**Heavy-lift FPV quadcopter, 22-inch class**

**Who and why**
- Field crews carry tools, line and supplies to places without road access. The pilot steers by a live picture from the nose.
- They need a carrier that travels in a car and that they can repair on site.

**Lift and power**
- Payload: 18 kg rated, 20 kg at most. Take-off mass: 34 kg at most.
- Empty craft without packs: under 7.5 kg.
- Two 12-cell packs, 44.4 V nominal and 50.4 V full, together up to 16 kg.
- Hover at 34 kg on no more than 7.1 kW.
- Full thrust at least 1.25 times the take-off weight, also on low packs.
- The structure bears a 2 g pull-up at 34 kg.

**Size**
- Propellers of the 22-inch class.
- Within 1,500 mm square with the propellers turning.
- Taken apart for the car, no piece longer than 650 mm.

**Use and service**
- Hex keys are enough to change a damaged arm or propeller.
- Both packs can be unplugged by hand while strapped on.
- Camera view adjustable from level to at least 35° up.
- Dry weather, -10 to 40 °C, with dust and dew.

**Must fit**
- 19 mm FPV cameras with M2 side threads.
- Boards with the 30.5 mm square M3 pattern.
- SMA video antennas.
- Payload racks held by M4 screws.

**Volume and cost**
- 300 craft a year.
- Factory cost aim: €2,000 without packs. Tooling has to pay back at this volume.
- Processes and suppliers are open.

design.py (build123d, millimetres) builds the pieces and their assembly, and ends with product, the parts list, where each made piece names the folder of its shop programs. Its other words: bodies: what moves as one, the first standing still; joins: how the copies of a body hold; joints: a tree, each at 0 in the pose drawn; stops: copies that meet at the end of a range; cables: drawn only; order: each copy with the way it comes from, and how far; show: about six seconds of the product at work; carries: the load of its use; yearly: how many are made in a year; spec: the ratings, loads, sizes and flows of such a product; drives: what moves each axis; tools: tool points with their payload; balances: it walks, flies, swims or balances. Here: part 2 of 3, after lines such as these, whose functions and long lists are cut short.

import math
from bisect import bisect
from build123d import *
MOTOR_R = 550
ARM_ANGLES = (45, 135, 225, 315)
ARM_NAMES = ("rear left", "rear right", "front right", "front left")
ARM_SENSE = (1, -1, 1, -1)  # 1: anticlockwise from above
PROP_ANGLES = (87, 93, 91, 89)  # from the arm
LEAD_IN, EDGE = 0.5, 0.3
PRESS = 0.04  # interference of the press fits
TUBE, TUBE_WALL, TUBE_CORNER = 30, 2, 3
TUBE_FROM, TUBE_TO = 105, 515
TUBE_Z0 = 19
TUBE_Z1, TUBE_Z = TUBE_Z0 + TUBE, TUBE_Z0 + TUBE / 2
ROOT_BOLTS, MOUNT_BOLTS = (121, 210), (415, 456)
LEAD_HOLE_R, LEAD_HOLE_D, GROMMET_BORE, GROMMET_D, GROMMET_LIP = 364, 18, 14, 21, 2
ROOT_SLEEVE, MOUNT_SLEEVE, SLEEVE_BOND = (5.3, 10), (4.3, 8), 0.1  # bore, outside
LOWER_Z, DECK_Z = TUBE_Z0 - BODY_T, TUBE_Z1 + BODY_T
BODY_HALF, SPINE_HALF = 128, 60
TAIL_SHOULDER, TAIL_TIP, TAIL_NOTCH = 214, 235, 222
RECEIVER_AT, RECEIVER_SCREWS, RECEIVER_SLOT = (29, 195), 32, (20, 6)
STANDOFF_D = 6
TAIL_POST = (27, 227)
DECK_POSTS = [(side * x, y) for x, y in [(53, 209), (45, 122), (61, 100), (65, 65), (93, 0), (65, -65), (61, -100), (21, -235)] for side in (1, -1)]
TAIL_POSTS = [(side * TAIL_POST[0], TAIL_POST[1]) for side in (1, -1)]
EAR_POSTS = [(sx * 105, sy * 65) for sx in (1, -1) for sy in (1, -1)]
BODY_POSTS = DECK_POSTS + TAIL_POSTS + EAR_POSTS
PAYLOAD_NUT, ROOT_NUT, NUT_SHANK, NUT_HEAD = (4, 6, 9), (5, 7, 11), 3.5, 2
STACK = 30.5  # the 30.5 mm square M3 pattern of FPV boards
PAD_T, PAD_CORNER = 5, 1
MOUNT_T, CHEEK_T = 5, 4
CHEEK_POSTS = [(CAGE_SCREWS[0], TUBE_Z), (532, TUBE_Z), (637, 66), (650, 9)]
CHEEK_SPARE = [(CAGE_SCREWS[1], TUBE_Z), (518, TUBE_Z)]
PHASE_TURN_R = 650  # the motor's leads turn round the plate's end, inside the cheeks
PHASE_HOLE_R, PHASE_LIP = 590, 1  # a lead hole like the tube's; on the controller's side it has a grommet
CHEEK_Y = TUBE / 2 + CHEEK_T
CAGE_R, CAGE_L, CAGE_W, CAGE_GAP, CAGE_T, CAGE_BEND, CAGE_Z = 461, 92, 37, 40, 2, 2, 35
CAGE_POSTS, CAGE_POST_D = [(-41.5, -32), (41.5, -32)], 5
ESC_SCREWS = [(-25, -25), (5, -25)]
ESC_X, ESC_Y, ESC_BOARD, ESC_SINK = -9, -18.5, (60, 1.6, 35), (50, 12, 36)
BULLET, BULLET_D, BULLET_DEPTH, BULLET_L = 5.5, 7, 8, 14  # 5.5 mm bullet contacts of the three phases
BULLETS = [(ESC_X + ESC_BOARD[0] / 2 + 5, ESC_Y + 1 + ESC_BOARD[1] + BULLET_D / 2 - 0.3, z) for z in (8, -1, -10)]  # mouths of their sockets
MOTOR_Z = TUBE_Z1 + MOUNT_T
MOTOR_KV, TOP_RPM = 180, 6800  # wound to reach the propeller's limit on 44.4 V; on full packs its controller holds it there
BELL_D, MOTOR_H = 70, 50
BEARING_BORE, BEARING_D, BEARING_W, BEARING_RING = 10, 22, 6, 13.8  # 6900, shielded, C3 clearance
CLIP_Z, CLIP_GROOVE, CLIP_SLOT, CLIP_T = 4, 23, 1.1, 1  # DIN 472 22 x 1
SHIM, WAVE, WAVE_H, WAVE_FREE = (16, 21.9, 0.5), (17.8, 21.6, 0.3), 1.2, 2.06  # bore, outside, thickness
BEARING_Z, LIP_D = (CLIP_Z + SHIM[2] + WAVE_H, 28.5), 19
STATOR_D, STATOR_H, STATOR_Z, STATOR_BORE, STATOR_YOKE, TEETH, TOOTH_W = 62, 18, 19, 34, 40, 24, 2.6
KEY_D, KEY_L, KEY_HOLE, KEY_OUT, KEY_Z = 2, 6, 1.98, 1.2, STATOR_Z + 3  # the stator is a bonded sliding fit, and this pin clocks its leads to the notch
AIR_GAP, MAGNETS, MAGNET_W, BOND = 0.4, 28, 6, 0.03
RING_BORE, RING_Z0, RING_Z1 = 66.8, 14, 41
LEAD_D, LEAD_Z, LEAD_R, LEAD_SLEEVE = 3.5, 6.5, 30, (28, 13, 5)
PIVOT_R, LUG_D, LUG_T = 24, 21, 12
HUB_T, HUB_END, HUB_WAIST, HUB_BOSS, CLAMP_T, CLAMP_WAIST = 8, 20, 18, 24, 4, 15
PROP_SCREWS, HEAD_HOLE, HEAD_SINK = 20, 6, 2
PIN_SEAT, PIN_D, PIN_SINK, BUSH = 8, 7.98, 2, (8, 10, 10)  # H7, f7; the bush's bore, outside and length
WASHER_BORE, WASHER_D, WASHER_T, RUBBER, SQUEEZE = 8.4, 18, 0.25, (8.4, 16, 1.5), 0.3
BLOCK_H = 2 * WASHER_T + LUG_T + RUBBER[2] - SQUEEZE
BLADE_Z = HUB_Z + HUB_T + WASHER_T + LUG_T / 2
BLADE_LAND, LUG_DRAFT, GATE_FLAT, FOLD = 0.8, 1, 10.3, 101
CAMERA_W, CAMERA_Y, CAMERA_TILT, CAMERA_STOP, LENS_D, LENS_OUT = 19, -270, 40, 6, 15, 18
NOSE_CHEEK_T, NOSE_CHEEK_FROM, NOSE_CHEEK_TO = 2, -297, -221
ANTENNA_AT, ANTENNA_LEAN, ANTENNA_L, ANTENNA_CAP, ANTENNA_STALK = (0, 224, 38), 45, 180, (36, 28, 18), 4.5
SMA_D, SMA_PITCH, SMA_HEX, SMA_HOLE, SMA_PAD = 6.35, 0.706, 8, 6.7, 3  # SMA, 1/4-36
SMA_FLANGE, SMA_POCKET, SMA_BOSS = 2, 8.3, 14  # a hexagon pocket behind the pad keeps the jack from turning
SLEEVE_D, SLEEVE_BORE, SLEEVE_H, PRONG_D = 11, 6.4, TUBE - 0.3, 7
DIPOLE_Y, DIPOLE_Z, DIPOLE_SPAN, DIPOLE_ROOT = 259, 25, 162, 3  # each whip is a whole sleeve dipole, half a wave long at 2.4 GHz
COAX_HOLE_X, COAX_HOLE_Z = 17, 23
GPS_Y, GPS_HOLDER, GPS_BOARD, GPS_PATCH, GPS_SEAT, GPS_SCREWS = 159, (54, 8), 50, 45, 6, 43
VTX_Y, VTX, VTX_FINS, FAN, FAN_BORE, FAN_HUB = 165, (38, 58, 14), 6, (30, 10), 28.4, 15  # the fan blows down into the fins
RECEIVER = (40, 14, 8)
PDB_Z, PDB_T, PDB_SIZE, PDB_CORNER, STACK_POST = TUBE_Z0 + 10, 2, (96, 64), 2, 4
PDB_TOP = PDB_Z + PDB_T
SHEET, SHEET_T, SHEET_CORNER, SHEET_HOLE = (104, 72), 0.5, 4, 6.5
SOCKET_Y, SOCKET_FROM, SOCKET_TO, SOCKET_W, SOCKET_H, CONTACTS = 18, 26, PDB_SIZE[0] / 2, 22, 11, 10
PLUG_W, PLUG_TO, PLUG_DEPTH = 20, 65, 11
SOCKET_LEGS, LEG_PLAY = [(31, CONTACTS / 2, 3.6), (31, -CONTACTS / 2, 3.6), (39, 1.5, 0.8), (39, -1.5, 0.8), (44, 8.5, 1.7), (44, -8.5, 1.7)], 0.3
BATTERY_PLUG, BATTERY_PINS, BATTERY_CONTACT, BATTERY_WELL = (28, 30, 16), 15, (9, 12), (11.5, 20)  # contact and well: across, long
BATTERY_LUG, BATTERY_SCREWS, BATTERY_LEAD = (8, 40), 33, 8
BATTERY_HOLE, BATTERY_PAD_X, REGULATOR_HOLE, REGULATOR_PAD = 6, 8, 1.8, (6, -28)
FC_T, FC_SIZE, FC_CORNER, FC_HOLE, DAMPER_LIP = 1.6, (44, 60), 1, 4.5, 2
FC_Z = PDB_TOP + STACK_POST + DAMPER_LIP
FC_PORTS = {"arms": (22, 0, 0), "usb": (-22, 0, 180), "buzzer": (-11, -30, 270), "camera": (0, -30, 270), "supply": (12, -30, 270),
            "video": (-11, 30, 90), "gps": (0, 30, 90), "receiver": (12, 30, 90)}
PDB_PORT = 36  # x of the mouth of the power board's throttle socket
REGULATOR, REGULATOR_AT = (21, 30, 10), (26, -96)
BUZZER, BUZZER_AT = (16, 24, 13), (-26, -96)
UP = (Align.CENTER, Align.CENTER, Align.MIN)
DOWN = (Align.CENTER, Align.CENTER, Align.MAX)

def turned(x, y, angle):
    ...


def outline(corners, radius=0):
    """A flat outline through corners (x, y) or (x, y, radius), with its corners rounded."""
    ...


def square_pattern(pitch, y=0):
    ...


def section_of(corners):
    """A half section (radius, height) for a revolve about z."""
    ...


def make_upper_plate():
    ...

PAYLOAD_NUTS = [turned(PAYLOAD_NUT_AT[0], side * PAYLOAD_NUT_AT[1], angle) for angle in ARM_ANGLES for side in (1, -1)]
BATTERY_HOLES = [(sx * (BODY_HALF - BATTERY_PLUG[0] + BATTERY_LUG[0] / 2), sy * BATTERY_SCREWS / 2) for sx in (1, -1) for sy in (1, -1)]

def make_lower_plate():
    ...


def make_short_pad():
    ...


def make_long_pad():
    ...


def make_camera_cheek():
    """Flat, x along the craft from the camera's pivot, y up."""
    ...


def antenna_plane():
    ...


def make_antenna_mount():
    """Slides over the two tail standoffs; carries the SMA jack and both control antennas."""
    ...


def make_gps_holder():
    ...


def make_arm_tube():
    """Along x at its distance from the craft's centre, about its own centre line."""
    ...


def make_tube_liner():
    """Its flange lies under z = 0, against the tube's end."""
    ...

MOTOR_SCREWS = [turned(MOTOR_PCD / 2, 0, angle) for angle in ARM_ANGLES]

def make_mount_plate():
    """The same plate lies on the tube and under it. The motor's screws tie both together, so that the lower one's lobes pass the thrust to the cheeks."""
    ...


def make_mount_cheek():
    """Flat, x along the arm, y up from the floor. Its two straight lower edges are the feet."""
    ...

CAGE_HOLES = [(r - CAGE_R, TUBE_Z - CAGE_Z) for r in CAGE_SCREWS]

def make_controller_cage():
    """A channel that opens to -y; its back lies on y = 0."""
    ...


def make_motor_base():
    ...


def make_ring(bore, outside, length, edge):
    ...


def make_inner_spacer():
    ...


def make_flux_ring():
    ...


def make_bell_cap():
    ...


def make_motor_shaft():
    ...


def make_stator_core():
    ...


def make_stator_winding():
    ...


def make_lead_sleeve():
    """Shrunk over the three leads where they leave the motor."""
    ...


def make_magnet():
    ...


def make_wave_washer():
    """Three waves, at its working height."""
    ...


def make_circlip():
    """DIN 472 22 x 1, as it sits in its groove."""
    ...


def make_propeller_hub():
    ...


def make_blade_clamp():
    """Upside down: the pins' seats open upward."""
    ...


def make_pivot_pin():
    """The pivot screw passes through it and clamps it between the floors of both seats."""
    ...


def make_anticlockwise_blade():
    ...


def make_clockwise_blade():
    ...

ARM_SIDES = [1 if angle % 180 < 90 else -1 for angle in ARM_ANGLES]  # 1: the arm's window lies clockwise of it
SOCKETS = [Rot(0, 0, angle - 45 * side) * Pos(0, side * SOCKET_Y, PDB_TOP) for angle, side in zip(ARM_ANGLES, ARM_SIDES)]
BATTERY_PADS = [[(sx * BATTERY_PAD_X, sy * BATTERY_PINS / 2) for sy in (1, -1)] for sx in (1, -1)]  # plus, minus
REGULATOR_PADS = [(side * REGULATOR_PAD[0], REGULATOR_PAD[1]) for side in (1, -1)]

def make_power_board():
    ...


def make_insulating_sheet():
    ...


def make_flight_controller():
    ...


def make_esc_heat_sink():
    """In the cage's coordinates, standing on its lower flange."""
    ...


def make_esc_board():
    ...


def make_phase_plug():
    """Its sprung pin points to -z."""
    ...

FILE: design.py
def make_camera():
    """About its pivot, looking to -y."""
    with BuildPart() as camera:
        with Locations((0, 1, 0)):
            Box(CAMERA_W, 18, CAMERA_W)
        fillet(camera.edges().filter_by(Axis.Y), 2)
        barrel = [(0, 8), (6, 8), (6, 11), (LENS_D / 2, 11), (LENS_D / 2, LENS_OUT - 2), (LENS_D / 2 - 1.5, LENS_OUT - 1), (0, LENS_OUT - 1)]
        revolve(Rot(90, 0, 0) * section_of(barrel), Axis.Y)
        with Locations(*[Pos(side * CAMERA_W / 2, y, 0) * Rot(0, side * 90, 0) for side in (1, -1) for y in (0, CAMERA_STOP)]):
            Cylinder(2 / 2, 4, align=DOWN, mode=Mode.SUBTRACT)
    return camera.part


def make_camera_glass():
    with BuildPart() as glass:
        with BuildSketch():
            with BuildLine():
                Polyline((5, 1 - LENS_OUT), (0, 1 - LENS_OUT), (0, -LENS_OUT))
                TangentArc((0, -LENS_OUT), (5, 1 - LENS_OUT), tangent=(1, 0))
            make_face()
        revolve(axis=Axis.Y)
    return glass.part


def make_video_transmitter():
    width, length, height = VTX
    with BuildPart() as case:
        with BuildSketch():
            RectangleRounded(width, length, 3)
        extrude(amount=height)
        with Locations((0, 0, height)):
            with GridLocations(4, 0, 9, 1):
                Box(2.6, length, VTX_FINS, align=DOWN, mode=Mode.SUBTRACT)
        with Locations(*square_pattern(STACK)):
            Cylinder(3 / 2, 7, align=UP, mode=Mode.SUBTRACT)
    return case.part


def make_transmitter_fan():
    size, height = FAN
    with BuildPart() as fan:
        with BuildSketch():
            RectangleRounded(size, size, 3)
            Circle(FAN_BORE / 2, mode=Mode.SUBTRACT)
        extrude(amount=height)
        Cylinder(FAN_HUB / 2, height - 1, align=UP)
        with PolarLocations(0, 2, 45, 180):  # struts
            Box(size, 2, 1.5, align=UP)
        with Locations((0, 0, height / 2 + 0.5)):
            with PolarLocations((FAN_HUB + FAN_BORE) / 4 - 1.2, 7):
                Box((FAN_BORE - FAN_HUB) / 2, 7, 0.8, rotation=(40, 0, 0))
    return fan.part


def make_case(size, corner=2):
    with BuildPart() as case:
        with BuildSketch():
            RectangleRounded(*size[:2], corner)
        extrude(amount=size[2])
        chamfer(case.edges().group_by(Axis.Z)[-1], 0.6)
    return case.part


def make_receiver():
    with BuildPart() as case:
        add(make_case(RECEIVER))
        with Locations((0, 0, RECEIVER[2])):
            with GridLocations(RECEIVER_SCREWS, 0, 2, 1):
                Cylinder(3 / 2, 6, align=DOWN, mode=Mode.SUBTRACT)
    return case.part


def make_buzzer():
    with BuildPart() as case:
        add(make_case(BUZZER))
        with Locations((0, -5, BUZZER[2])):
            Cylinder(1.5, 2, align=DOWN, mode=Mode.SUBTRACT)
    return case.part


def make_gps_board():
    with BuildPart() as board:
        with BuildSketch():
            RectangleRounded(GPS_BOARD, GPS_BOARD, 2.5)
        extrude(amount=1.6)
        Box(30, 30, 3, align=DOWN)
    return board.part


def make_gps_patch():
    with BuildPart() as patch:
        with BuildSketch():
            RectangleRounded(GPS_PATCH, GPS_PATCH, 5)
        extrude(amount=4.5)
    return patch.part


def make_gps_electrode():
    with BuildPart() as electrode:
        with BuildSketch():
            RectangleRounded(GPS_PATCH - 9, GPS_PATCH - 9, 3)
        extrude(amount=0.3)
        with Locations((0, 3, 0.3)):
            Cone(3, 1.5, 1, align=UP)  # the feed pin's solder
    return electrode.part


def make_sma_jack():
    with BuildPart() as jack:
        with BuildSketch(Plane.XY.offset(-SMA_PAD)):
            RegularPolygon(SMA_HEX / 2, 6, major_radius=False)
        extrude(amount=-SMA_FLANGE)
        with Locations((0, 0, -SMA_PAD)):
            Cylinder(SMA_D / 2, 11, align=UP)
            Cylinder(4.5 / 2, 9, align=DOWN)
    return jack.part


def make_hex(across, height, bore, depth):
    with BuildPart() as nut:
        with BuildSketch():
            RegularPolygon(across / 2, 6, major_radius=False)
        extrude(amount=height)
        Cylinder(bore / 2, depth, align=UP, mode=Mode.SUBTRACT)
    return nut.part


def make_video_antenna():
    wide, narrow, tall = ANTENNA_CAP
    neck, stalk = ANTENNA_L - tall, ANTENNA_STALK / 2
    with BuildPart() as antenna:
        revolve(section_of([(0, 12), (3, 12), (3, 20), (3.8, 22), (3.8, 30), (stalk, 44), (stalk, neck - 12), (3.8, neck - 8), (3.8, neck),
                            (wide / 2, neck, 2), (wide / 2, neck + 4, 1), (wide / 2 - 1.5, neck + 4), (narrow / 2, ANTENNA_L - 1, 3),  # the cap's rim and side
                            (narrow / 2 - 4, ANTENNA_L - 1), (narrow / 2 - 5, ANTENNA_L), (0, ANTENNA_L)]), Axis.Z)
    return antenna.part


def make_control_antenna():
    length = DIPOLE_SPAN / 2 - TAIL_POST[0] + PRONG_D / 2
    with BuildPart() as whip:
        revolve(section_of([(0, 0), (DIPOLE_ROOT / 2, 0), (DIPOLE_ROOT / 2, 12), (0.9, 15), (0.9, length), (0, length)]), Axis.Z)
    return whip.part


def across_x(x, z):
    return Plane((x, 0, z), x_dir=(0, 1, 0), z_dir=(1, 0, 0))


def plug_section(width, height):
    """The keyed section of a power connector: one side has its corners cut."""
    w, h = width / 2, height / 2
    return outline([(w, h, 1), (3 - w, h), (-w, h - 3), (-w, 3 - h), (3 - w, -h), (w, -h, 1)])


def make_arm_socket():
    """Along x, at its distance from the craft's middle; its underside is z = 0."""
    with BuildPart() as socket:
        extrude(across_x(SOCKET_FROM, SOCKET_H / 2) * plug_section(SOCKET_W, SOCKET_H), amount=SOCKET_TO - SOCKET_FROM)
        extrude(across_x(SOCKET_TO, SOCKET_H / 2) * plug_section(SOCKET_W - 3, SOCKET_H - 2), amount=-PLUG_DEPTH, mode=Mode.SUBTRACT)
        for x, y, d in SOCKET_LEGS:
            with Locations((x, y, 0.9)):
                Cylinder(d / 2, PDB_T + 1.7, align=DOWN)
    return socket.part


def make_arm_plug():
    with BuildPart() as plug:
        mouth = across_x(SOCKET_TO, SOCKET_H / 2)
        extrude(mouth * plug_section(PLUG_W, SOCKET_H), amount=PLUG_TO - SOCKET_TO)
        extrude(mouth * plug_section(SOCKET_W - 3 + PRESS, SOCKET_H - 2 + PRESS), amount=-PLUG_DEPTH)
        with Locations(*[(SOCKET_TO + 5 + 3 * k, 0, SOCKET_H / 2) for k in range(4)]):  # finger grooves
            with GridLocations(0, PLUG_W, 1, 2):
                Box(1.5, 1.2, SOCKET_H, mode=Mode.SUBTRACT)
            with Locations((0, 0, SOCKET_H / 2)):
                Box(1.5, 12, 1.2, mode=Mode.SUBTRACT)
    return plug.part


def make_battery_plug():
    """Its leads come in at x = 0, and its mouth faces +x. Each contact lies deep in a well of its own, since the other pack makes it live."""
    length, width, height = BATTERY_PLUG
    with BuildPart() as plug:
        extrude(across_x(0, 0) * plug_section(width, height), amount=length)
        with Locations((BATTERY_LUG[0] / 2, 0)):
            Box(*BATTERY_LUG, height)
            with GridLocations(0, BATTERY_SCREWS, 1, 2):
                Cylinder(3 / 2, height, mode=Mode.SUBTRACT)
        with Locations(*[Pos(length - BATTERY_WELL[1], side * BATTERY_PINS / 2) * Rot(0, 90, 0) for side in (1, -1)]):
            Cylinder(BATTERY_WELL[0] / 2, BATTERY_WELL[1], align=UP, mode=Mode.SUBTRACT)
            Cylinder(BATTERY_CONTACT[0] / 2, BATTERY_CONTACT[1], align=UP)
    return plug.part


# ================================================================ Standard parts
def make_screw(d, length, head="button"):
    """ISO 7380 button head or ISO 4762 cap head, with its hexagon socket."""
    across, height, key = {"button": {3: (5.7, 1.65, 2), 4: (7.6, 2.2, 2.5), 5: (9.5, 2.75, 3)}, "cap": {2: (3.8, 2, 1.5), 3: (5.5, 3, 2.5), 4: (7, 4, 3)}}[head][d]
    r, tip = across / 2, 0.12 * d
    with BuildPart() as screw:
        with BuildSketch(Plane.XZ):
            with BuildLine():
                rim, top = ((r, 0.15 * height), (0.6 * key + 0.05, height)) if head == "button" else ((r, 0.9 * height), (0.9 * r, height))
                Polyline(top, (0, height), (0, -length), (d / 2 - tip, -length), (d / 2, tip - length), (d / 2, 0), (r, 0), rim)
                RadiusArc(top, rim, r * 1.1) if head == "button" else Line(top, rim)
            make_face()
        revolve(axis=Axis.Z)
        with BuildSketch(Plane.XY.offset(height)):
            RegularPolygon(key / 2, 6, major_radius=False)
        extrude(amount=-0.6 * height, mode=Mode.SUBTRACT)
    return screw.part


def make_tapping_screw():
    with BuildPart() as screw:
        revolve(section_of([(0, -9.5), (0.2, -9.5), (1.1, -7.7), (1.1, 0), (2.1, 0), (2.1, 1.1), (1.4, 1.8), (0, 1.8)]), Axis.Z)
        with Locations((0, 0, 1.8)):
            Box(2, 0.5, 1, align=DOWN, mode=Mode.SUBTRACT)
            Box(0.5, 2, 1, align=DOWN, mode=Mode.SUBTRACT)
    return screw.part


def make_lock_nut(d):
    """ISO 10511."""
    across, flats, height = {3: (5.5, 2.4, 4), 4: (7, 3.2, 5)}[d]
    with BuildPart() as nut:
        add(make_hex(across, flats, d, flats))
        revolve(section_of([(d / 2, flats), (0.47 * across, flats), (0.4 * across, height), (d / 2, height)]), Axis.Z)
    return nut.part


def make_washer(bore, outside, thick):
    with BuildPart() as washer:
        Cylinder(outside / 2, thick, align=UP)
        Cylinder(bore / 2, thick, align=UP, mode=Mode.SUBTRACT)
    return washer.part


def make_press_nut(d, hole, head):
    """The head stands on z = 0; the knurl is drawn plain."""
    shank = (hole + PRESS) / 2
    with BuildPart() as nut:
        revolve(section_of([(d / 2, -NUT_SHANK), (shank - EDGE, -NUT_SHANK), (shank, EDGE - NUT_SHANK), (shank, 0), (head / 2, 0), (head / 2, NUT_HEAD), (d / 2, NUT_HEAD)]), Axis.Z)
    return nut.part


def make_dowel(d, length):
    with BuildPart() as dowel:
        Cylinder(d / 2, length, align=UP)
        chamfer(dowel.edges().filter_by(GeomType.CIRCLE), 0.1 * d)
    return dowel.part


def make_grommet(bore, hole, outside, panel, lip):
    """The panel's upper face is z = 0."""
    r, groove, big, soft = bore / 2, hole / 2, outside / 2, 0.4 * lip
    with BuildPart() as grommet:
        revolve(section_of([(r, lip, soft), (big, lip, soft), (big, 0), (groove, 0), (groove, -panel), (big, -panel), (big, -panel - lip, soft), (r, -panel - lip, soft)]), Axis.Z)
    return grommet.part


# ================================================================ Places
ARMS = [Rot(0, 0, angle) for angle in ARM_ANGLES]
MOTORS = [arm * Pos(MOTOR_R, 0, MOTOR_Z) for arm in ARMS]
ROTORS = [motor * Rot(0, 0, angle) for motor, angle in zip(MOTORS, PROP_ANGLES)]
PIVOTS = [rotor * Rot(0, 0, turn) * Pos(PIVOT_R, 0, BLADE_Z - MOTOR_Z) for rotor in ROTORS for turn in (0, 180)]
CAGES = [arm * Pos(CAGE_R, -CHEEK_Y, CAGE_Z) for arm in ARMS]
FLIP = Rot(180, 0, 0)
TO_PLUS_X, TO_PLUS_Y, TO_MINUS_Y = Rot(0, 90, 0), Rot(-90, 0, 0), Rot(90, 0, 0)
BATTERY_PLUGS = [Pos(0, 0, TUBE_Z0 + BATTERY_PLUG[2] / 2) * Rot(0, turn, 0) * Pos(BODY_HALF - BATTERY_PLUG[0], 0) for turn in (0, 180)]
CLAMP_TOP = MOTOR_H + HUB_T + BLOCK_H + CLAMP_T
CAMERA = Pos(0, CAMERA_Y, TUBE_Z)
ANTENNA = antenna_plane().location
GPS = Pos(0, GPS_Y, DECK_Z)
PADS = [Pos(0, 0, DECK_Z), Pos(0, 0, DECK_Z) * Rot(0, 0, 180), Pos(0, 0, DECK_Z + PAD_T) * FLIP, Pos(0, 0, DECK_Z + PAD_T) * Rot(0, 180, 0)]
CROSS_POSTS = [CHEEK_POSTS[0], CHEEK_SPARE[0], *CHEEK_POSTS[1:]]  # the first two pass through the tube
CHEEK_SCREWS = [(r, 1, z) for r, z in CHEEK_POSTS] + [(r, -1, z) for r, z in CHEEK_POSTS[1:]]

if __name__ == "__main__":
    tube, liner, mount_plate, cheek, cage = make_arm_tube(), make_tube_liner(), make_mount_plate(), make_mount_cheek(), make_controller_cage()
    root_sleeve, mount_sleeve = make_ring(*ROOT_SLEEVE, TUBE, 0.25), make_ring(*MOUNT_SLEEVE, TUBE, 0.25)
    base, core, winding, lead_sleeve, key = make_motor_base(), make_stator_core(), make_stator_winding(), make_lead_sleeve(), make_dowel(KEY_D, KEY_L)
    circlip, shim, wave_washer = make_circlip(), make_washer(*SHIM), make_wave_washer()
    cap, shaft, inner_spacer, flux_ring, magnet = make_bell_cap(), make_motor_shaft(), make_inner_spacer(), make_flux_ring(), make_magnet()
    inner_ring, outer_ring = make_washer(BEARING_BORE, BEARING_RING, BEARING_W), make_ring(BEARING_RING + 0.5, BEARING_D, BEARING_W, 0.3)
    hub, clamp, left_blade, right_blade = make_propeller_hub(), make_blade_clamp(), make_anticlockwise_blade(), make_clockwise_blade()
    pivot_pin, bush = make_pivot_pin(), make_ring(*BUSH, 0.2)
    short_pad, long_pad, camera_cheek, whip = make_short_pad(), make_long_pad(), make_camera_cheek(), make_control_antenna()
    sink, esc, socket, plug, battery_plug, phase_plug = make_esc_heat_sink(), make_esc_board(), make_arm_socket(), make_arm_plug(), make_battery_plug(), make_phase_plug()
    standoff, cage_post = make_ring(3, STANDOFF_D, TUBE, 0.25), make_ring(3, CAGE_POST_D, CAGE_GAP, 0.25)
    stack_post, stack_spacer = make_hex(5.5, STACK_POST, 3, STACK_POST), make_washer(3.2, 6, PDB_Z - TUBE_Z0)
    grommet, damper = make_grommet(GROMMET_BORE, LEAD_HOLE_D, GROMMET_D, TUBE_WALL, GROMMET_LIP), make_grommet(3, FC_HOLE, 6.5, FC_T, DAMPER_LIP)
    phase_grommet = make_grommet(GROMMET_BORE, LEAD_HOLE_D, GROMMET_D, CHEEK_T, PHASE_LIP)
    m2x5, m3x8, m3x10, m3x12, m3x30, m3x30_cap = make_screw(2, 5, "cap"), make_screw(3, 8), make_screw(3, 10), make_screw(3, 12), make_screw(3, 30), make_screw(3, 30, "cap")
    m4x8, m4x25, m4x50, m5x40, tapping = make_screw(4, 8), make_screw(4, 25), make_screw(4, 50, "cap"), make_screw(5, 40), make_tapping_screw()
    nut3, nut4, payload_nut, root_nut = make_lock_nut(3), make_lock_nut(4), make_press_nut(*PAYLOAD_NUT), make_press_nut(*ROOT_NUT)
    washer4, end_washer = make_washer(4.3, 9, 0.8), make_washer(4.3, 12, 1)
    blade_washer, friction_washer = make_washer(WASHER_BORE, WASHER_D, WASHER_T), make_washer(*RUBBER)

    assembly = Compound(children=[
        Pos(0, 0, LOWER_Z) * make_lower_plate(),  # Lower plate-1
        Pos(0, 0, TUBE_Z1) * make_upper_plate(),  # Upper plate-1
        *[Pos(x, y, TUBE_Z0) * standoff for x, y in BODY_POSTS],  # Body standoff
        *[Pos(x, y, LOWER_Z) * FLIP * m3x10 for x, y in BODY_POSTS],  # Belly screw
        *[Pos(x, y, DECK_Z) * m3x10 for x, y in DECK_POSTS],  # Deck screw
        *[Pos(x, y, DECK_Z) * m3x10 for x, y in TAIL_POSTS],  # Tail screw
        *[Pos(x, y, DECK_Z) * m3x10 for x, y in EAR_POSTS],  # Ear screw
        *[Pos(x, y, TUBE_Z0) * payload_nut for x, y in PAYLOAD_NUTS],  # Payload nut
        *[place * short_pad for place in PADS],  # Short pad
        *[place * long_pad for place in PADS],  # Long pad
        *[Pos(x, y, LOWER_Z) * FLIP * m3x30 for x, y in square_pattern(STACK)],  # Stack screw
        *[Pos(x, y, TUBE_Z0) * stack_spacer for x, y in square_pattern(STACK)],  # Stack spacer
        Pos(0, 0, TUBE_Z0) * make_insulating_sheet(),  # Insulating sheet-1
        Pos(0, 0, PDB_Z) * make_power_board(),  # Power board-1
        *[Pos(x, y, PDB_TOP) * stack_post for x, y in square_pattern(STACK)],  # Stack post
        Pos(0, 0, FC_Z) * make_flight_controller(),  # Flight controller-1
        *[Pos(x, y, FC_Z + FC_T) * damper for x, y in square_pattern(STACK)],  # Board damper
        *[Pos(x, y, FC_Z + FC_T + DAMPER_LIP) * nut3 for x, y in square_pattern(STACK)],  # Stack nut
        *[place * socket for place in SOCKETS],  # Arm socket
        *[place * plug for place in SOCKETS],  # Arm plug
        *[place * battery_plug for place in BATTERY_PLUGS],  # Battery plug
        *[Pos(x, y, LOWER_Z) * FLIP * m3x10 for x, y in BATTERY_HOLES],  # Plug screw
        Pos(*REGULATOR_AT, TUBE_Z0) * make_case(REGULATOR),  # Regulator-1
        Pos(*BUZZER_AT, TUBE_Z0) * make_buzzer(),  # Buzzer-1
        Pos(0, VTX_Y, TUBE_Z0) * make_video_transmitter(),  # Video transmitter-1
        Pos(0, VTX_Y, TUBE_Z0 + VTX[2]) * make_transmitter_fan(),  # Transmitter fan-1
        *[Pos(x, y, LOWER_Z) * FLIP * m3x10 for x, y in square_pattern(STACK, VTX_Y)],  # Transmitter screw
        Pos(*RECEIVER_AT, TUBE_Z1 - RECEIVER[2]) * make_receiver(),  # Receiver-1
        *[Pos(RECEIVER_AT[0] + side * RECEIVER_SCREWS / 2, RECEIVER_AT[1], DECK_Z) * m3x8 for side in (1, -1)],  # Receiver screw
        GPS * make_gps_holder(),  # GPS holder-1
        GPS * Pos(0, 0, GPS_SEAT) * make_gps_board(),  # GPS board-1
        GPS * Pos(0, 0, GPS_SEAT + 1.6) * make_gps_patch(),  # GPS patch-1
        GPS * Pos(0, 0, GPS_SEAT + 6.1) * make_gps_electrode(),  # GPS electrode-1
        *[Pos(x, y, TUBE_Z1) * FLIP * tapping for x, y in square_pattern(GPS_SCREWS, GPS_Y)],  # GPS screw
        Location() * make_antenna_mount(),  # Antenna mount-1
        ANTENNA * make_sma_jack(),  # SMA jack-1
        ANTENNA * make_hex(SMA_HEX, 2, SMA_D, 2),  # SMA nut-1
        ANTENNA * Pos(0, 0, 3) * make_hex(SMA_HEX, 9, SMA_D, 5),  # Antenna plug-1
        ANTENNA * make_video_antenna(),  # Video antenna-1
        *[Pos(side * (TAIL_POST[0] - PRONG_D / 2), DIPOLE_Y, DIPOLE_Z) * Rot(0, side * 90, 0) * whip for side in (1, -1)],  # Control antenna
        *[CAMERA * Plane.YZ.offset(x).location * camera_cheek for x in (CAMERA_W / 2, -CAMERA_W / 2 - NOSE_CHEEK_T)],  # Camera cheek
        CAMERA * make_camera(),  # Camera-1
        CAMERA * make_camera_glass(),  # Camera lens-1
        *[CAMERA * Pos(side * (CAMERA_W / 2 + NOSE_CHEEK_T), y, 0) * Rot(0, side * 90, 0) * m2x5 for side in (1, -1) for y in (0, CAMERA_STOP)],  # Camera screw
        *[arm * Pos(0, 0, TUBE_Z) * tube for arm in ARMS],  # Arm tube
        *[arm * Pos(r, 0, TUBE_Z0) * root_sleeve for arm in ARMS for r in ROOT_BOLTS],  # Root sleeve
        *[arm * Pos(r, 0, TUBE_Z0) * mount_sleeve for arm in ARMS for r in MOUNT_BOLTS],  # Mount sleeve
        *[arm * Pos(TUBE_FROM, 0, TUBE_Z) * TO_PLUS_X * liner for arm in ARMS],  # Tube liner
        *[arm * Pos(LEAD_HOLE_R, 0, TUBE_Z1) * grommet for arm in ARMS],  # Lead grommet
        *[arm * Pos(r, 0, DECK_Z) * m5x40 for arm in ARMS for r in ROOT_BOLTS],  # Root bolt
        *[arm * Pos(r, 0, LOWER_Z) * FLIP * root_nut for arm in ARMS for r in ROOT_BOLTS],  # Root nut
        *[arm * Pos(0, 0, z) * mount_plate for arm in ARMS for z in (TUBE_Z1, TUBE_Z0 - MOUNT_T)],  # Mount plate
        *[arm * Pos(r, 0, MOTOR_Z) * m4x50 for arm in ARMS for r in MOUNT_BOLTS],  # Mount bolt
        *[arm * Pos(r, 0, TUBE_Z0 - MOUNT_T) * FLIP * washer4 for arm in ARMS for r in MOUNT_BOLTS],  # Mount washer
        *[arm * Pos(r, 0, TUBE_Z0 - MOUNT_T - 0.8) * FLIP * nut4 for arm in ARMS for r in MOUNT_BOLTS],  # Mount nut
        *[arm * Pos(0, y, 0) * TO_MINUS_Y * cheek for arm in ARMS for y in (CHEEK_Y, -TUBE / 2)],  # Mount cheek
        *[arm * Pos(PHASE_HOLE_R, -CHEEK_Y, TUBE_Z) * TO_MINUS_Y * phase_grommet for arm in ARMS],  # Phase grommet
        *[arm * Pos(r, -TUBE / 2, z) * TO_PLUS_Y * standoff for arm in ARMS for r, z in CROSS_POSTS],  # Cross standoff
        *[arm * Pos(r, side * CHEEK_Y, z) * Rot(-side * 90, 0, 0) * m3x10 for arm in ARMS for r, side, z in CHEEK_SCREWS],  # Cheek screw
        *[place * cage for place in CAGES],  # Controller cage
        *[place * Pos(x, -CAGE_T, z) * TO_MINUS_Y * m3x12 for place in CAGES for x, z in CAGE_HOLES],  # Cage screw
        *[place * Pos(x, y, -CAGE_GAP / 2) * cage_post for place in CAGES for x, y in CAGE_POSTS],  # Cage post
        *[place * Pos(x, y) * turn * Pos(0, 0, CAGE_GAP / 2 + CAGE_T) * m3x8 for place in CAGES for turn in (Rot(0, 0, 0), FLIP) for x, y in CAGE_POSTS],  # Post screw
        *[place * sink for place in CAGES],  # Controller heat sink
        *[place * esc for place in CAGES],  # Controller board
        *[place * Pos(x, y, -CAGE_GAP / 2 - CAGE_T) * FLIP * m3x8 for place in CAGES for x, y in ESC_SCREWS],  # Controller screw
        *[place * Pos(*mouth) * TO_PLUS_X * phase_plug for place in CAGES for mouth in BULLETS],  # Phase plug
        *[motor * base for motor in MOTORS],  # Motor base
        *[motor * Pos(x, y, TUBE_Z0 - MOTOR_Z) * mount_sleeve for motor in MOTORS for x, y in MOTOR_SCREWS],  # Motor spacer
        *[motor * Pos(x, y, TUBE_Z0 - MOUNT_T - MOTOR_Z) * FLIP * washer4 for motor in MOTORS for x, y in MOTOR_SCREWS],  # Motor washer
        *[motor * Pos(x, y, TUBE_Z0 - MOUNT_T - MOTOR_Z - 0.8) * FLIP * m4x50 for motor in MOTORS for x, y in MOTOR_SCREWS],  # Motor screw

        *[motor * Pos(-STATOR_BORE / 2 - KEY_OUT, 0, KEY_Z) * TO_PLUS_X * key for motor in MOTORS],  # Stator pin
        *[motor * core for motor in MOTORS],  # Stator core
        *[motor * winding for motor in MOTORS],  # Stator winding
        *[motor * lead_sleeve for motor in MOTORS],  # Lead sleeve
        *[motor * Pos(0, 0, z) * outer_ring for motor in MOTORS for z in BEARING_Z],  # Bearing outer ring
        *[motor * Pos(0, 0, z) * inner_ring for motor in MOTORS for z in BEARING_Z],  # Bearing inner ring
        *[motor * Pos(0, 0, CLIP_Z + SHIM[2]) * wave_washer for motor in MOTORS],  # Wave washer
        *[motor * Pos(0, 0, CLIP_Z) * shim for motor in MOTORS],  # Shim ring
        *[motor * Pos(0, 0, CLIP_Z - CLIP_T) * circlip for motor in MOTORS],  # Circlip
        *[rotor * shaft for rotor in ROTORS],  # Motor shaft
        *[rotor * Pos(0, 0, BEARING_Z[0] + BEARING_W) * inner_spacer for rotor in ROTORS],  # Inner spacer
        *[rotor * cap for rotor in ROTORS],  # Bell cap
        *[rotor * Pos(0, 0, RING_Z0) * flux_ring for rotor in ROTORS],  # Flux ring
        *[rotor * Rot(0, 0, 360 * k / MAGNETS) * Pos(0, 0, STATOR_Z) * magnet for rotor in ROTORS for k in range(MAGNETS)],  # Magnet
        *[rotor * Pos(0, 0, BEARING_Z[0] - 1) * end_washer for rotor in ROTORS],  # End washer
        *[rotor * Pos(0, 0, BEARING_Z[0] - 1) * FLIP * m4x8 for rotor in ROTORS],  # End screw
        *[rotor * Pos(0, 0, MOTOR_H) * hub for rotor in ROTORS],  # Propeller hub
        *[rotor * Pos(0, 0, CLAMP_TOP) * FLIP * clamp for rotor in ROTORS],  # Blade clamp
        *[rotor * Pos(side * PROP_SCREWS / 2, 0, CLAMP_TOP - HEAD_SINK) * m3x30_cap for rotor in ROTORS for side in (1, -1)],  # Hub screw
        *[pivot * Pos(0, 0, MOTOR_Z + CLAMP_TOP - BLADE_Z) * m4x25 for pivot in PIVOTS],  # Pivot screw
        *[pivot * Pos(0, 0, -LUG_T / 2 - WASHER_T - PIN_SINK) * pivot_pin for pivot in PIVOTS],  # Pivot pin
        *[pivot * Pos(0, 0, -BUSH[2] / 2) * bush for pivot in PIVOTS],  # Blade bush
        *[pivot * Pos(0, 0, z) * blade_washer for pivot in PIVOTS for z in (-LUG_T / 2 - WASHER_T, LUG_T / 2)],  # Blade washer
        *[pivot * Pos(0, 0, WASHER_T + (LUG_T - SQUEEZE) / 2) * friction_washer for pivot in PIVOTS],  # Friction washer
        *[pivot * left_blade for k, pivot in enumerate(PIVOTS) if ARM_SENSE[k // 2] > 0],  # Anticlockwise blade
        *[pivot * right_blade for k, pivot in enumerate(PIVOTS) if ARM_SENSE[k // 2] < 0],  # Clockwise blade
    ])


# ================================================================ Cables
def lead(d, finish, corners, place=Location(), last="frame"):
    """A cable along straights between corners, each corner bent to a little over three diameters."""
    points = [(place * Pos(*corner)).position for corner in corners]
    ways = [(b - a).normalized() for a, b in zip(points, points[1:])]
    radius, stops = 3.15 * d, [(points[0], ways[0])]
    for corner, before, after in zip(points[1:], ways, ways[1:]):
        half = math.radians(before.get_angle(after)) / 2
        reach, middle = radius * math.tan(half), corner + (after - before).normalized() * radius * (1 / math.cos(half) - 1)
        stops += [(corner - before * reach, before), (middle, (before + after).normalized()), (corner + after * reach, after)]
    stops.append((points[-1], ways[-1]))
    through = [["frame", [round(v, 3) for v in at], [round(v, 4) for v in way]] for at, way in stops]
    through[-1][0] = last
    return {"d": d, "finish": finish, "through": through}


RED, BLACK = "#c81e28 plastic", "black rubber"
PORT_H = 2.1
PORT_Z, PLUG_Z = FC_Z + FC_T + PORT_H, PDB_TOP + SOCKET_H / 2


def port(name, out=0, across=0):
    """A point in front of a socket of the flight controller."""
    x, y, facing = FC_PORTS[name]
    dx, dy = turned(out, across, facing)
    return x + dx, y + dy, PORT_Z


def arm_cables(k):
    side, pin, hole = ARM_SIDES[k], CONTACTS / 2, LEAD_HOLE_R
    esc_in, y = CAGE_R + ESC_X - ESC_BOARD[0] / 2, ESC_Y - CHEEK_Y + 1.8
    # The leads sweep from the plug to the tube in a loose bow, which lets the plug draw out and lift through the window.
    # They pass the standoff in front of the tube and both sleeves on the window's side, one over the other, so that the arm comes away with its plug
    way, low, high, top = -8.1 * side, 30, 36.5, 42
    bay = lambda corners: [(*turned(x, side * across, -45 * side), z) for x, across, z in corners]
    outer = bay([(PLUG_TO, SOCKET_Y + pin, PLUG_Z), (82.4, SOCKET_Y + pin, PLUG_Z), (82.4, 45.3, high)]) + [(94.8, way, high)]
    inner = bay([(PLUG_TO, SOCKET_Y - pin, PLUG_Z), (90.5, SOCKET_Y - pin, PLUG_Z), (90.5, 39, 31)]) + [(88, way, low)]
    (red, red_z), (black, black_z) = ((outer, high), (inner, low))[::side]
    cables = [lead(5.5, RED, red + [(230, way, red_z), (270, 2.9, red_z), (310, 2.9, 29), (hole - 10, 2.9, 29), (hole + 9, 2.9, 66), (hole + 43, y, 46), (esc_in, y, 46)], ARMS[k]),
              lead(5.5, BLACK, black + [(230, way, black_z), (270, -2.9, black_z), (310, -2.9, 29), (hole - 10, -2.9, 29), (hole + 7, -2.9, 66), (hole + 24, y + 1, 52),
                                        (hole + 37, y - 2, 24), (esc_in, y, 24)], ARMS[k]),
              lead(2, BLACK, bay([(PLUG_TO, SOCKET_Y, PLUG_Z + 4), (87, SOCKET_Y, top), (87, 42, top)]) + [(95, way, top), (225, way, top), (245, 9, top), (262, 9, 24),
                   (285, 0, 24), (hole - 7.2, 0, 24), (hole + 8.7, 0, 56.5), (hole + 28, -22, 50), (hole + 44, y, 35), (esc_in, y, 35)], ARMS[k])]
    for n, (mouth_x, mouth_y, mouth_z) in enumerate(BULLETS, -1):
        v, z, above = n * (LEAD_D + 0.3), TUBE_Z - 0.5 - n * (LEAD_D + 0.3), MOTOR_Z + LEAD_Z
        x, plug = CAGE_R + mouth_x + BULLET_L, (mouth_y - CHEEK_Y, CAGE_Z + mouth_z)
        cables.append(lead(LEAD_D, BLACK, [(MOTOR_R + LEAD_R + LEAD_SLEEVE[0], v, above), (PHASE_TURN_R, v, above), (PHASE_TURN_R, v, z), (PHASE_HOLE_R + 10.5 + v / 2, v, z),
                                           (PHASE_HOLE_R - 2.5, -23.5, z), (x + 40, -25, z), (x + 10, *plug), (x, *plug)], ARMS[k]))
    return cables


def body_cables():
    cables, floor_z, plug_z = [], TUBE_Z0 + SHEET_T + BATTERY_LEAD / 2, TUBE_Z0 + BATTERY_PLUG[2] / 2
    for pads in BATTERY_PADS:  # the bared ends turn up into the board's holes
        for finish, (x, y) in zip((RED, BLACK), pads):
            run = [(BATTERY_PAD_X, floor_z), (66, floor_z), (88, plug_z), (BODY_HALF - BATTERY_PLUG[0], plug_z)]
            cables.append(lead(BATTERY_LEAD, finish, [(math.copysign(r, x), y, z) for r, z in run]))
    rx, ry, rz, pad_z = REGULATOR_AT[0], REGULATOR_AT[1] + REGULATOR[1] / 2, TUBE_Z0 + 3, PDB_Z - 1.6
    for k, (finish, (x, y)) in enumerate(zip((RED, BLACK), REGULATOR_PADS)):
        cables.append(lead(3, finish, [(rx + 7 - 4 * k, ry, rz + 4), (rx + 7 - 4 * k, ry + 18 - 4 * k, rz + 4), (x, -42 - 3 * k, pad_z), (x, y, pad_z)]))
    gps_y, gps_z, antenna = GPS_Y - GPS_BOARD / 2, DECK_Z + 4.2, [(ANTENNA * Pos(0, 0, z)).position for z in (-20, -12)]
    front, rear, vtx_y = RECEIVER_AT[1] - RECEIVER[1] / 2, RECEIVER_AT[1] + RECEIVER[1] / 2, VTX_Y - VTX[1] / 2
    cables += [
        lead(1, BLACK, [port("arms"), port("arms", 24), (PDB_PORT + 10, 0, PDB_TOP + PORT_H), (PDB_PORT, 0, PDB_TOP + PORT_H)]),  # flat
        lead(3, RED, [(rx - 3, ry, rz + 4), (rx - 3, ry + 7, rz + 4), port("supply", 16), port("supply")]),
        lead(3, RED, [(rx - 7, ry, rz), (rx - 7, ry + 10, rz), (0, -50, rz), (0, vtx_y, rz)]),
        lead(2, RED, [(BUZZER_AT[0], BUZZER_AT[1] + BUZZER[1] / 2, 28), (BUZZER_AT[0], -70, 28), port("buzzer", 14), port("buzzer")]),
        lead(2, BLACK, [(-11, vtx_y, rz), (-11, 56, rz), port("video", 10), port("video")]),
        lead(3, RED, [port("camera"), port("camera", 16), (10, -86, 36), (10, -130, 26), (0, -200, 26), (0, -238, TUBE_Z), (0, CAMERA_Y + 10, TUBE_Z)], last="camera"),
        lead(2.5, BLACK, [(0, VTX_Y + VTX[1] / 2, antenna[0].Z), *antenna]),
        # What hangs on the deck has slack enough to be plugged in with the deck held 90 mm up
        lead(4, RED, [(2, gps_y + 10, gps_z - 0.2), (2, 94, gps_z - 0.2), (2, 74, 36), (-46, 84, 30), (-46, 52, 32), port("gps", 22, -1), port("gps", 0, -1)]),
        lead(2, BLACK, [(-2.5, gps_y + 10, gps_z), (-2.5, 94, gps_z), (-2.5, 80, 42), (-50, 88, 38), (-50, 47, 38), port("gps", 17, 2.4), port("gps", 0, 2.4)]),
        *[lead(2, finish, [(RECEIVER_AT[0], front, z), (RECEIVER_AT[0], 112, z), (12, 104, z - 8), (12, 88, z - 8), (48, 84, z - 8), (48, 56, z - 8),
                           (port("receiver", 0, across)[0], 56, z - 3), port("receiver", 12, across), port("receiver", 0, across)]) for finish, z, across in ((RED, 45.3, 1.1), (BLACK, 43, -1.1))],
    ]
    for side, start, turn, y, z in ((1, 14, -36, rear + 4.2, 20), (-1, 22, 48.5, rear + 7, 22.2)):
        x, root = side * COAX_HOLE_X, side * (TAIL_POST[0] - PRONG_D / 2)
        cables.append(lead(1.2, BLACK, [(start, rear, 44), (start, y, 44), (turn, y, 44), (turn, y, z), (x, y, z), (x, TAIL_NOTCH, COAX_HOLE_Z), (x, TAIL_TIP + 4, COAX_HOLE_Z),
                                        (x, DIPOLE_Y, DIPOLE_Z), (root, DIPOLE_Y, DIPOLE_Z)]))
    return cables


# ================================================================ Joints and order of assembly
def all_of(name, count):
    return [f"{name}-{n + 1}" for n in range(count)]


def of_arm(k, name, count=1):
    """The copies of a piece that belong to arm k."""
    return [f"{name}-{k * count + n + 1}" for n in range(count)]


def blades_of(k):
    return of_arm(k // 2, "Anticlockwise blade" if ARM_SENSE[k] > 0 else "Clockwise blade", 2)


def put(copies, way=None, travel=30, **more):
    return {"put": copies, **({"from": [round(v, 6) for v in way], "travel": travel} if way else {}), **more}


ABOVE, BELOW = (0, 0, 1), (0, 0, -1)
bodies = {"frame": ["Lower plate-1"], "camera": ["Camera-1", "Camera lens-1", *all_of("Camera screw", 4)]}
joints = [{"name": "camera tilt", "type": "hinge", "on": "frame", "moves": "camera", "at": list(CAMERA.position), "axis": [-1, 0, 0], "range": [0, CAMERA_TILT],
           "holds_by": ["Camera-1", "Camera cheek-1"]}]  # its four screws are slackened to set it, and then clamp it to both cheeks
stops = [{"joint": "camera tilt", "at": at, "between": ["Camera screw-2", "Camera cheek-1"]} for at in (0, CAMERA_TILT)]
joins = [*[[nut, "Lower plate-1", "press"] for nut in all_of("Payload nut", 8) + all_of("Root nut", 8)],
         *[[pad, "Upper plate-1", "glue"] for pad in all_of("Short pad", 4) + all_of("Long pad", 4)],
         *[[whip, "Antenna mount-1", "glue"] for whip in all_of("Control antenna", 2)],
         *[[unit, "Lower plate-1", "glue"] for unit in ("Insulating sheet-1", "Regulator-1", "Buzzer-1")], ["GPS board-1", "GPS holder-1", "glue"]]  # adhesive tape
drives, arm_groups, prop_steps, plug_steps = [], [], [], []

for k, name in enumerate(ARM_NAMES):
    one, some = (lambda piece: of_arm(k, piece)[0]), (lambda piece, count=1: of_arm(k, piece, count))
    out, left = (*turned(1, 0, ARM_ANGLES[k]), 0), (*turned(0, 1, ARM_ANGLES[k]), 0)
    inward, right = [-v for v in out], [-v for v in left]
    inner, outer, magnets, washers = some("Bearing inner ring", 2), some("Bearing outer ring", 2), some("Magnet", MAGNETS), some("Friction washer", 2)
    plates, cheeks, crosses, cheek_screws = some("Mount plate", 2), some("Mount cheek", 2), some("Cross standoff", len(CROSS_POSTS)), some("Cheek screw", len(CHEEK_SCREWS))
    sleeves, bushes, phase_plugs = some("Root sleeve", 2) + some("Mount sleeve", 2), some("Blade bush", 2), some("Phase plug", len(BULLETS))
    rotor, slip_washers = f"{name} rotor", some("Blade washer", 4)
    under, over = slip_washers[::2], slip_washers[1::2]

    bodies[rotor] = [*map(one, ("Bell cap", "Motor shaft", "Inner spacer", "Flux ring", "End washer", "End screw", "Propeller hub", "Blade clamp")),
                     *inner, *magnets, *washers, *slip_washers, *some("Hub screw", 2), *some("Pivot screw", 2), *some("Pivot pin", 2)]
    joints.append({"name": rotor, "type": "hinge", "on": "frame", "moves": rotor, "at": list(MOTORS[k].position), "axis": [0, 0, ARM_SENSE[k]]})
    # Direct drive: rated at the winding's 50 A, peak at the controller's current limit
    drives.append({"joint": rotor, "by": [one("Stator core"), one("Flux ring")], "rated": 2.6, "peak": 4.4, "speed": TOP_RPM * 360 // 60, "brake": False})
    for n, blade in enumerate(blades_of(k)):
        body, fold = f"{name} blade {n + 1}", f"{name} fold {n + 1}"
        bodies[body] = [blade, bushes[n]]
        joins.append([bushes[n], blade, "press"])
        joints.append({"name": fold, "type": "hinge", "on": rotor, "moves": body, "at": list(PIVOTS[2 * k + n].position), "axis": [0, 0, ARM_SENSE[k]],
                       "range": [-FOLD, FOLD], "holds_by": [over[n], blade]})
        stops += [{"joint": fold, "at": at, "between": [blade, one("Propeller hub")]} for at in (-FOLD, FOLD)]
    joins += [*[[a, b, how] for a, b in ((outer[1], one("Motor base")), (one("Bell cap"), one("Flux ring"))) for how in ("press", "glue")],  # with retaining compound
              [one("Stator core"), one("Motor base"), "glue"], [one("Stator pin"), one("Motor base"), "press"],
              [one("Motor shaft"), one("Bell cap"), "press"], *[[magnet, one("Flux ring"), "glue"] for magnet in magnets],
              *[[part, one("Arm tube"), "glue"] for part in (*sleeves, one("Tube liner"), *crosses[:2])],
              [one("Lead grommet"), one("Arm tube"), "snap"], [one("Phase grommet"), cheeks[1], "snap"], [one("Arm socket"), "Power board-1", "solder"],
              # their sprung contacts grip, and they pull out by hand
              [one("Arm plug"), one("Arm socket"), "press"], *[[plug, one("Controller board"), "press"] for plug in phase_plugs]]

    arm_groups += [
        {"group": f"{name} bell", "steps": [put(some("Bell cap")), put(some("Motor shaft"), ABOVE, 55), put(some("Flux ring"), BELOW, 45), put(magnets, BELOW, 45)]},
        {"group": f"{name} motor", "steps": [
            put(some("Motor base")), put(some("Stator pin"), inward, 10), put([outer[1], inner[1]], BELOW, 40), put(some("Inner spacer"), BELOW, 35),
            put([outer[0], inner[0]], BELOW, 15), put(some("Wave washer"), BELOW, 10), put(some("Shim ring"), BELOW, 10), put(some("Circlip"), BELOW, 10),
            put(some("Stator core") + some("Stator winding") + some("Lead sleeve"), ABOVE, 40), put([f"@{name} bell"], ABOVE, 45),
            put(some("End washer"), BELOW, 10), put(some("End screw"), BELOW, 15)]},
        {"group": f"{name} arm", "steps": [
            put(some("Arm tube")), put(sleeves, ABOVE, 35), put(some("Tube liner"), inward, 15), put(some("Lead grommet"), ABOVE, 10),
            put(crosses[:2], left, 35), put(plates[:1], ABOVE, 20), put(some("Mount bolt", 2), ABOVE, 55), put(plates[1:], BELOW, 20),
            put(some("Mount washer", 2), BELOW, 15), put(some("Mount nut", 2), BELOW, 15),
            put(some("Motor spacer", 4)[:2], left, 35), put(some("Motor spacer", 4)[2:], right, 35), put([f"@{name} motor"], ABOVE, 20),
            put(some("Motor washer", 4), BELOW, 15), put(some("Motor screw", 4), BELOW, 55), put(cheeks[:1], left, 30), put(crosses[2:], right, 60),
            put(cheek_screws[:4], left, 15), put(cheeks[1:], right, 30), put(cheek_screws[4:], right, 15), put(some("Phase grommet"), right, 10),
            put(some("Controller cage"), right, 30), put(some("Cage screw", 2), right, 50), put(some("Controller heat sink") + some("Controller board"), right, 40),
            put(some("Controller screw", 2), BELOW, 15), put(phase_plugs, path=[[round(v * 10, 4) for v in out], [round(v * 30, 4) for v in right]]), put(some("Cage post", 2), right, 15),
            put(some("Post screw", 4)[:2], ABOVE, 15), put(some("Post screw", 4)[2:], BELOW, 15)]},
        put([f"@{name} arm"], out, 140)]
    # The plug's leads are threaded up the tube and soldered to the controller, so it comes with the arm; here it is put in alone
    plug_steps.append(put(some("Arm plug"), path=[[math.copysign(PLUG_DEPTH + 1, out[0]), 0, 0], [0, 0, 40]]))
    prop_steps += [
        *[{"group": f"{name} bushed blade {n + 1}", "steps": [put([blade]), put([bushes[n]], BELOW, 15)]} for n, blade in enumerate(blades_of(k))],
        {"group": f"{name} propeller", "steps": [
            put(some("Propeller hub")), put(some("Pivot pin", 2), ABOVE, 20), put(under, ABOVE, 20),
            *[put([f"@{name} bushed blade {n}"], ABOVE, 25) for n in (1, 2)], put(over, ABOVE, 15), put(washers, ABOVE, 15),
            put(some("Blade clamp"), ABOVE, 15), put(some("Pivot screw", 2), ABOVE, 30)]},
        put([f"@{name} propeller"], ABOVE, 25), put(some("Hub screw", 2), ABOVE, 35)]

SKYWARD = (0, *turned(1, 0, ANTENNA_LEAN))
POST_COUNT = len(BODY_POSTS)
order = [
    put(["Lower plate-1"]), put(all_of("Payload nut", 8), ABOVE, 10), put(all_of("Root nut", 8), BELOW, 10),
    put(all_of("Body standoff", POST_COUNT), ABOVE, 10), put(all_of("Belly screw", POST_COUNT), BELOW, 15),
    put(["Insulating sheet-1"], ABOVE, 35), put(all_of("Stack screw", 4), BELOW, 35), put(all_of("Stack spacer", 4), ABOVE, 35),
    {"group": "power board", "steps": [put(["Power board-1"]), put(all_of("Arm socket", 4), ABOVE, 10)]},
    put(["@power board"], ABOVE, 35), put(all_of("Stack post", 4), ABOVE, 30),
    {"group": "flight controller", "steps": [put(["Flight controller-1"]), put(all_of("Board damper", 4), ABOVE, 10)]},
    put(["@flight controller"], ABOVE, 20), put(all_of("Stack nut", 4), ABOVE, 15),
    put(["Regulator-1", "Buzzer-1", *all_of("Battery plug", 2)], ABOVE, 35), put(all_of("Plug screw", 4), BELOW, 15),
    put(["Video transmitter-1", "Transmitter fan-1"], ABOVE, 35), put(all_of("Transmitter screw", 4), BELOW, 15),
    {"group": "tail", "steps": [put(["Antenna mount-1"]), put(["SMA jack-1"], [-v for v in SKYWARD], 25), put(["SMA nut-1"], SKYWARD, 15),
                                put(["Control antenna-1"], (1, 0, 0), 15), put(["Control antenna-2"], (-1, 0, 0), 15)]},
    put(["@tail"], ABOVE, 35),
    {"group": "nose", "steps": [put(["Camera-1", "Camera lens-1"]), put(["Camera cheek-1"], (1, 0, 0), 10), put(["Camera screw-1", "Camera screw-2"], (1, 0, 0), 10),
                                put(["Camera cheek-2"], (-1, 0, 0), 10), put(["Camera screw-3", "Camera screw-4"], (-1, 0, 0), 10)]},
    put(["@nose"], ABOVE, 40), *arm_groups,
    {"group": "deck", "steps": [
        put(["Upper plate-1"]), put(["Receiver-1"], BELOW, 15), put(all_of("Receiver screw", 2), ABOVE, 15), put(["GPS holder-1"], ABOVE, 15), put(all_of("GPS screw", 4), BELOW, 15),
        put(["GPS board-1", "GPS patch-1", "GPS electrode-1"], ABOVE, 15), put(all_of("Short pad", 4) + all_of("Long pad", 4), ABOVE, 15)]},
    put(["@deck"], ABOVE, 90), put(all_of("Deck screw", len(DECK_POSTS)) + all_of("Tail screw", 2) + all_of("Ear screw", 4), ABOVE, 15), put(all_of("Root bolt", 8), ABOVE, 45),
    *plug_steps, put(["Antenna plug-1", "Video antenna-1"], SKYWARD, 30), *prop_steps]


# ================================================================ Pieces
def made(name, material, finish, **more):
    return {name: {"folder": name.lower().replace(" ", "_"), "material": material, "finish": finish, **more}}


def bought(what, material=None, finish=None, grams=None, **more):
    return {"bought": what, **{key: value for key, value in (("material", material), ("finish", finish), ("grams", grams)) if value}, **more}


def thread(d, pitch, start, end, male=False):
    return {"male": male, "d": d, "pitch": pitch, "from": list(start), "to": list(end)}


def spacer_of(length, outside, grams):
    return bought(f"aluminium round spacer M3 x {length}, threaded, outside {outside}", "aluminium", "black anodised", grams, threads=[thread(3, 0.5, (0, 0, 0), (0, 0, length))])


def sleeve_of(d, outside, grams):
    return bought(f"aluminium round spacer M{d} x {TUBE}, plain, outside {outside}", "aluminium", "black anodised", grams)


def press_nut_of(d, hole, head, pitch, grams):
    return bought(f"broaching press nut M{d} for laminate, knurled shank for a {hole} mm hole, head {head}", "steel", "zinc steel", grams,
                  threads=[thread(d, pitch, (0, 0, -NUT_SHANK), (0, 0, NUT_HEAD))])


LAMINATE, LAMINATE_LOOK, ANODISED, DARK = "phenolic laminate", "#35363a plastic", "black anodised", "blackened steel"
ESC_NAME = "brushless speed controller 120 A, 12S (50.4 V), bidirectional DShot, settable speed and current limits, with heat sink, capacitors and bullet sockets"
VTX_NAME = "video transmitter 5.8 GHz 5 W, 12 V 18 W, in finned case with fan"
STATOR_NAME = f"wound stator 6218 for a brushless outrunner motor, 24 slots, {MOTOR_KV} KV, 44.4 V, 50 A"
CAMERA_NAME, GPS_NAME, ANTENNA_NAME = "FPV camera 1500 TVL, 19 mm micro, 5 V 0.6 W", "GPS module M10 with 45 mm patch antenna, 5 V 0.2 W", f"video antenna 5.8 GHz RHCP, SMA, {ANTENNA_L} mm"
pieces = {
    **made("Lower plate", LAMINATE, LAMINATE_LOOK), **made("Upper plate", LAMINATE, LAMINATE_LOOK), **made("Arm tube", "woven carbon fibre epoxy", "#45464a plastic"),
    **made("Mount plate", LAMINATE, LAMINATE_LOOK), **made("Mount cheek", LAMINATE, LAMINATE_LOOK), **made("Camera cheek", LAMINATE, LAMINATE_LOOK),
    **made("Tube liner", "PA12", "black plastic"), **made("Insulating sheet", "PET", "black plastic"),
    **made("Antenna mount", "PA12", "black plastic"), **made("GPS holder", "PA12", "#2e3032 plastic"),
    **made("Short pad", "foam", "#2b2c2e rubber"), **made("Long pad", "foam", "#2b2c2e rubber"),
    **made("Controller cage", "aluminium 5052-H32", ANODISED),
    **made("Motor base", "aluminium 6061-T6", ANODISED), **made("Bell cap", "aluminium 6061-T6", ANODISED),
    **made("Inner spacer", "aluminium 6061-T6", "plain aluminium"), **made("Motor shaft", "alloy steel 42CrMo4", DARK), **made("Flux ring", "mild steel S235", "black paint"),
    **made("Propeller hub", "aluminium 7075-T6", ANODISED), **made("Blade clamp", "aluminium 7075-T6", ANODISED), **made("Pivot pin", "alloy steel 42CrMo4", DARK),
    **made("Anticlockwise blade", "PA6-GF30", "#3e4146 plastic"), **made("Clockwise blade", "PA6-GF30", "#3e4146 plastic"),
    **made("Power board", "FR4", "black plastic"), **made("Flight controller", "FR4", "black plastic"),
    "Stator core": bought(STATOR_NAME, "electrical steel", "#2f5d3a paint", 160), "Stator winding": bought(STATOR_NAME, "copper", "copper", 80),
    "Lead sleeve": bought(STATOR_NAME, "PVC", "#2b2c2e rubber", 1), "Stator pin": bought(f"ISO2338 {KEY_D}x{KEY_L}"),
    "Magnet": bought("arc magnet N45SH, 18 x 6 x 2", "NdFeB", "nickel", 1.6),
    "Bearing outer ring": bought("BEARING 6900"), "Bearing inner ring": bought("BEARING 6900"),
    "Wave washer": bought(f"wave spring washer for a 22 mm bearing, 21.6 x 17.8 x 0.3, free height {WAVE_FREE}, 30 N", "spring steel", "bright steel", 0.28, flexible=True),
    "Shim ring": bought("shim ring 16 x 22 x 0.5, steel, DIN 988", "steel", "bright steel", 0.7),
    "Blade bush": bought("wrapped composite bush 8 x 10 x 10", "mild steel strip with sintered bronze and PTFE lining", "tin-plated steel", 2.12),
    "Circlip": bought("bore circlip DIN 472 22 x 1, groove 23 x 1.1", "spring steel", "blackened spring steel", 1.0, flexible=True),
    "End washer": bought("large or penny washer ISO7093 M4, 12 x 1, zinc steel", "mild steel", "zinc steel", 0.77),
    "Blade washer": bought("ptfe washer 8.4 x 18 x 0.25", "PTFE", "black plastic", 0.11),
    "Friction washer": bought("rubber washer 8.4 x 16 x 1.5, EPDM 60 Shore A", "rubber EPDM", "black rubber", 0.25),
    "Controller heat sink": bought(ESC_NAME, "aluminium", "plain aluminium", 36, threads=[thread(3, 0.5, (x, y, -CAGE_GAP / 2), (x, y, 7 - CAGE_GAP / 2)) for x, y in ESC_SCREWS]),
    "Controller board": bought(ESC_NAME, "FR4", "black plastic", 45),
    "Camera": bought(CAMERA_NAME, "ABS", "black plastic", 8, threads=[thread(2, 0.4, (side * CAMERA_W / 2, y, 0), (side * (CAMERA_W / 2 - 4), y, 0)) for side in (1, -1) for y in (0, CAMERA_STOP)]),
    "Camera lens": bought(CAMERA_NAME, "glass", "clear", 0.1),
    "Video transmitter": bought(VTX_NAME, "aluminium", "plain aluminium", 48, threads=[thread(3, 0.5, (x, y, 0), (x, y, 7)) for x, y in square_pattern(STACK)]),
    "Transmitter fan": bought(VTX_NAME, "PBT", "black plastic", 8),
    "Receiver": bought("diversity radio receiver 2.4 GHz with two antenna sockets, 5 V 0.5 W, in case", "aluminium", ANODISED, 9,
                       threads=[thread(3, 0.5, (side * RECEIVER_SCREWS / 2, 0, RECEIVER[2]), (side * RECEIVER_SCREWS / 2, 0, RECEIVER[2] - 6)) for side in (1, -1)]),
    "Regulator": bought("step-down regulator module, 100 V in, 12 V 3 A and 5 V 2 A out, with a scaled output of the pack voltage", "aluminium", "plain aluminium", 16),
    "Buzzer": bought("finder buzzer module 5 V 0.5 W", "ABS", "#c8cacc plastic", 5),
    "GPS board": bought(GPS_NAME, "FR4", "#6f8580 plastic", 12), "GPS patch": bought(GPS_NAME, "ceramic", "#d2ac94 plastic", 32), "GPS electrode": bought(GPS_NAME, "silver", "#f2f2f0 paint", 0.5),
    "SMA jack": bought("SMA bulkhead jack on a coaxial pigtail", "brass", "brass", 4, threads=[thread(SMA_D, SMA_PITCH, (0, 0, -SMA_PAD), (0, 0, 8), True)]),
    "SMA nut": bought("SMA panel nut 1/4-36", "brass", "brass", 0.4, threads=[thread(SMA_D, SMA_PITCH, (0, 0, 0), (0, 0, 2))]),
    "Antenna plug": bought(ANTENNA_NAME, "brass", "brass", 3, threads=[thread(SMA_D, SMA_PITCH, (0, 0, 0), (0, 0, 5))]),
    "Video antenna": bought(ANTENNA_NAME, "PC", "#2e3033 plastic", 15),
    "Control antenna": bought("sleeve dipole antenna 2.4 GHz, half wave, on a coaxial lead", "PVC", "#3a3b3d plastic", 1),
    "Arm socket": bought("keyed right-angle board socket with two 7 mm contacts, two signal pins and anchor legs, 70 A, 150 A in bursts", "PA6", "#26272a plastic", 12),
    "Arm plug": bought("keyed plug with two 7 mm contacts and two signal pins, 70 A, 150 A in bursts", "PA6", "#4c4e54 plastic", 11),
    "Phase plug": bought("bullet plug 5.5 mm with sleeve, 80 A, 150 A in bursts", "brass", "#2b2c2e rubber", 2),
    "Battery plug": bought("anti-spark battery plug for a panel, with finger-proof 9 mm contacts, 160 A, 400 A in bursts", "PA6", "#26272a plastic", 30,
                           threads=[thread(3, 0.5, *[(BATTERY_LUG[0] / 2, side * BATTERY_SCREWS / 2, end * BATTERY_PLUG[2] / 2) for end in (-1, 1)]) for side in (1, -1)]),
    "Lead grommet": bought("rubber grommet for an 18 mm hole, 18 x 14, 2 mm panel", "rubber", "#2b2c2e rubber", 1.1),
    "Phase grommet": bought("rubber grommet for an 18 mm hole, 18 x 14, 4 mm panel", "rubber", "#2b2c2e rubber", 1),
    "Board damper": bought("rubber damping grommet M3 for a 4.5 mm hole, 1.6 mm board", "silicone", "blue rubber", 0.15),
    "Body standoff": spacer_of(TUBE, STANDOFF_D, 1.82), "Cross standoff": spacer_of(TUBE, STANDOFF_D, 1.82), "Cage post": spacer_of(CAGE_GAP, CAGE_POST_D, 1.5),
    "Root sleeve": sleeve_of(5, ROOT_SLEEVE[1], 4.6), "Mount sleeve": sleeve_of(4, MOUNT_SLEEVE[1], 2.9), "Motor spacer": sleeve_of(4, MOUNT_SLEEVE[1], 2.9),
    "Stack post": bought(f"hexagon standoff M3 x {STACK_POST}, aluminium", "aluminium", ANODISED, 0.2, threads=[thread(3, 0.5, (0, 0, 0), (0, 0, STACK_POST))]),
    "Stack spacer": bought("round spacer M3 x 10, bore 3.2, outside 6, nylon", "PA6", "natural white nylon", 0.23),
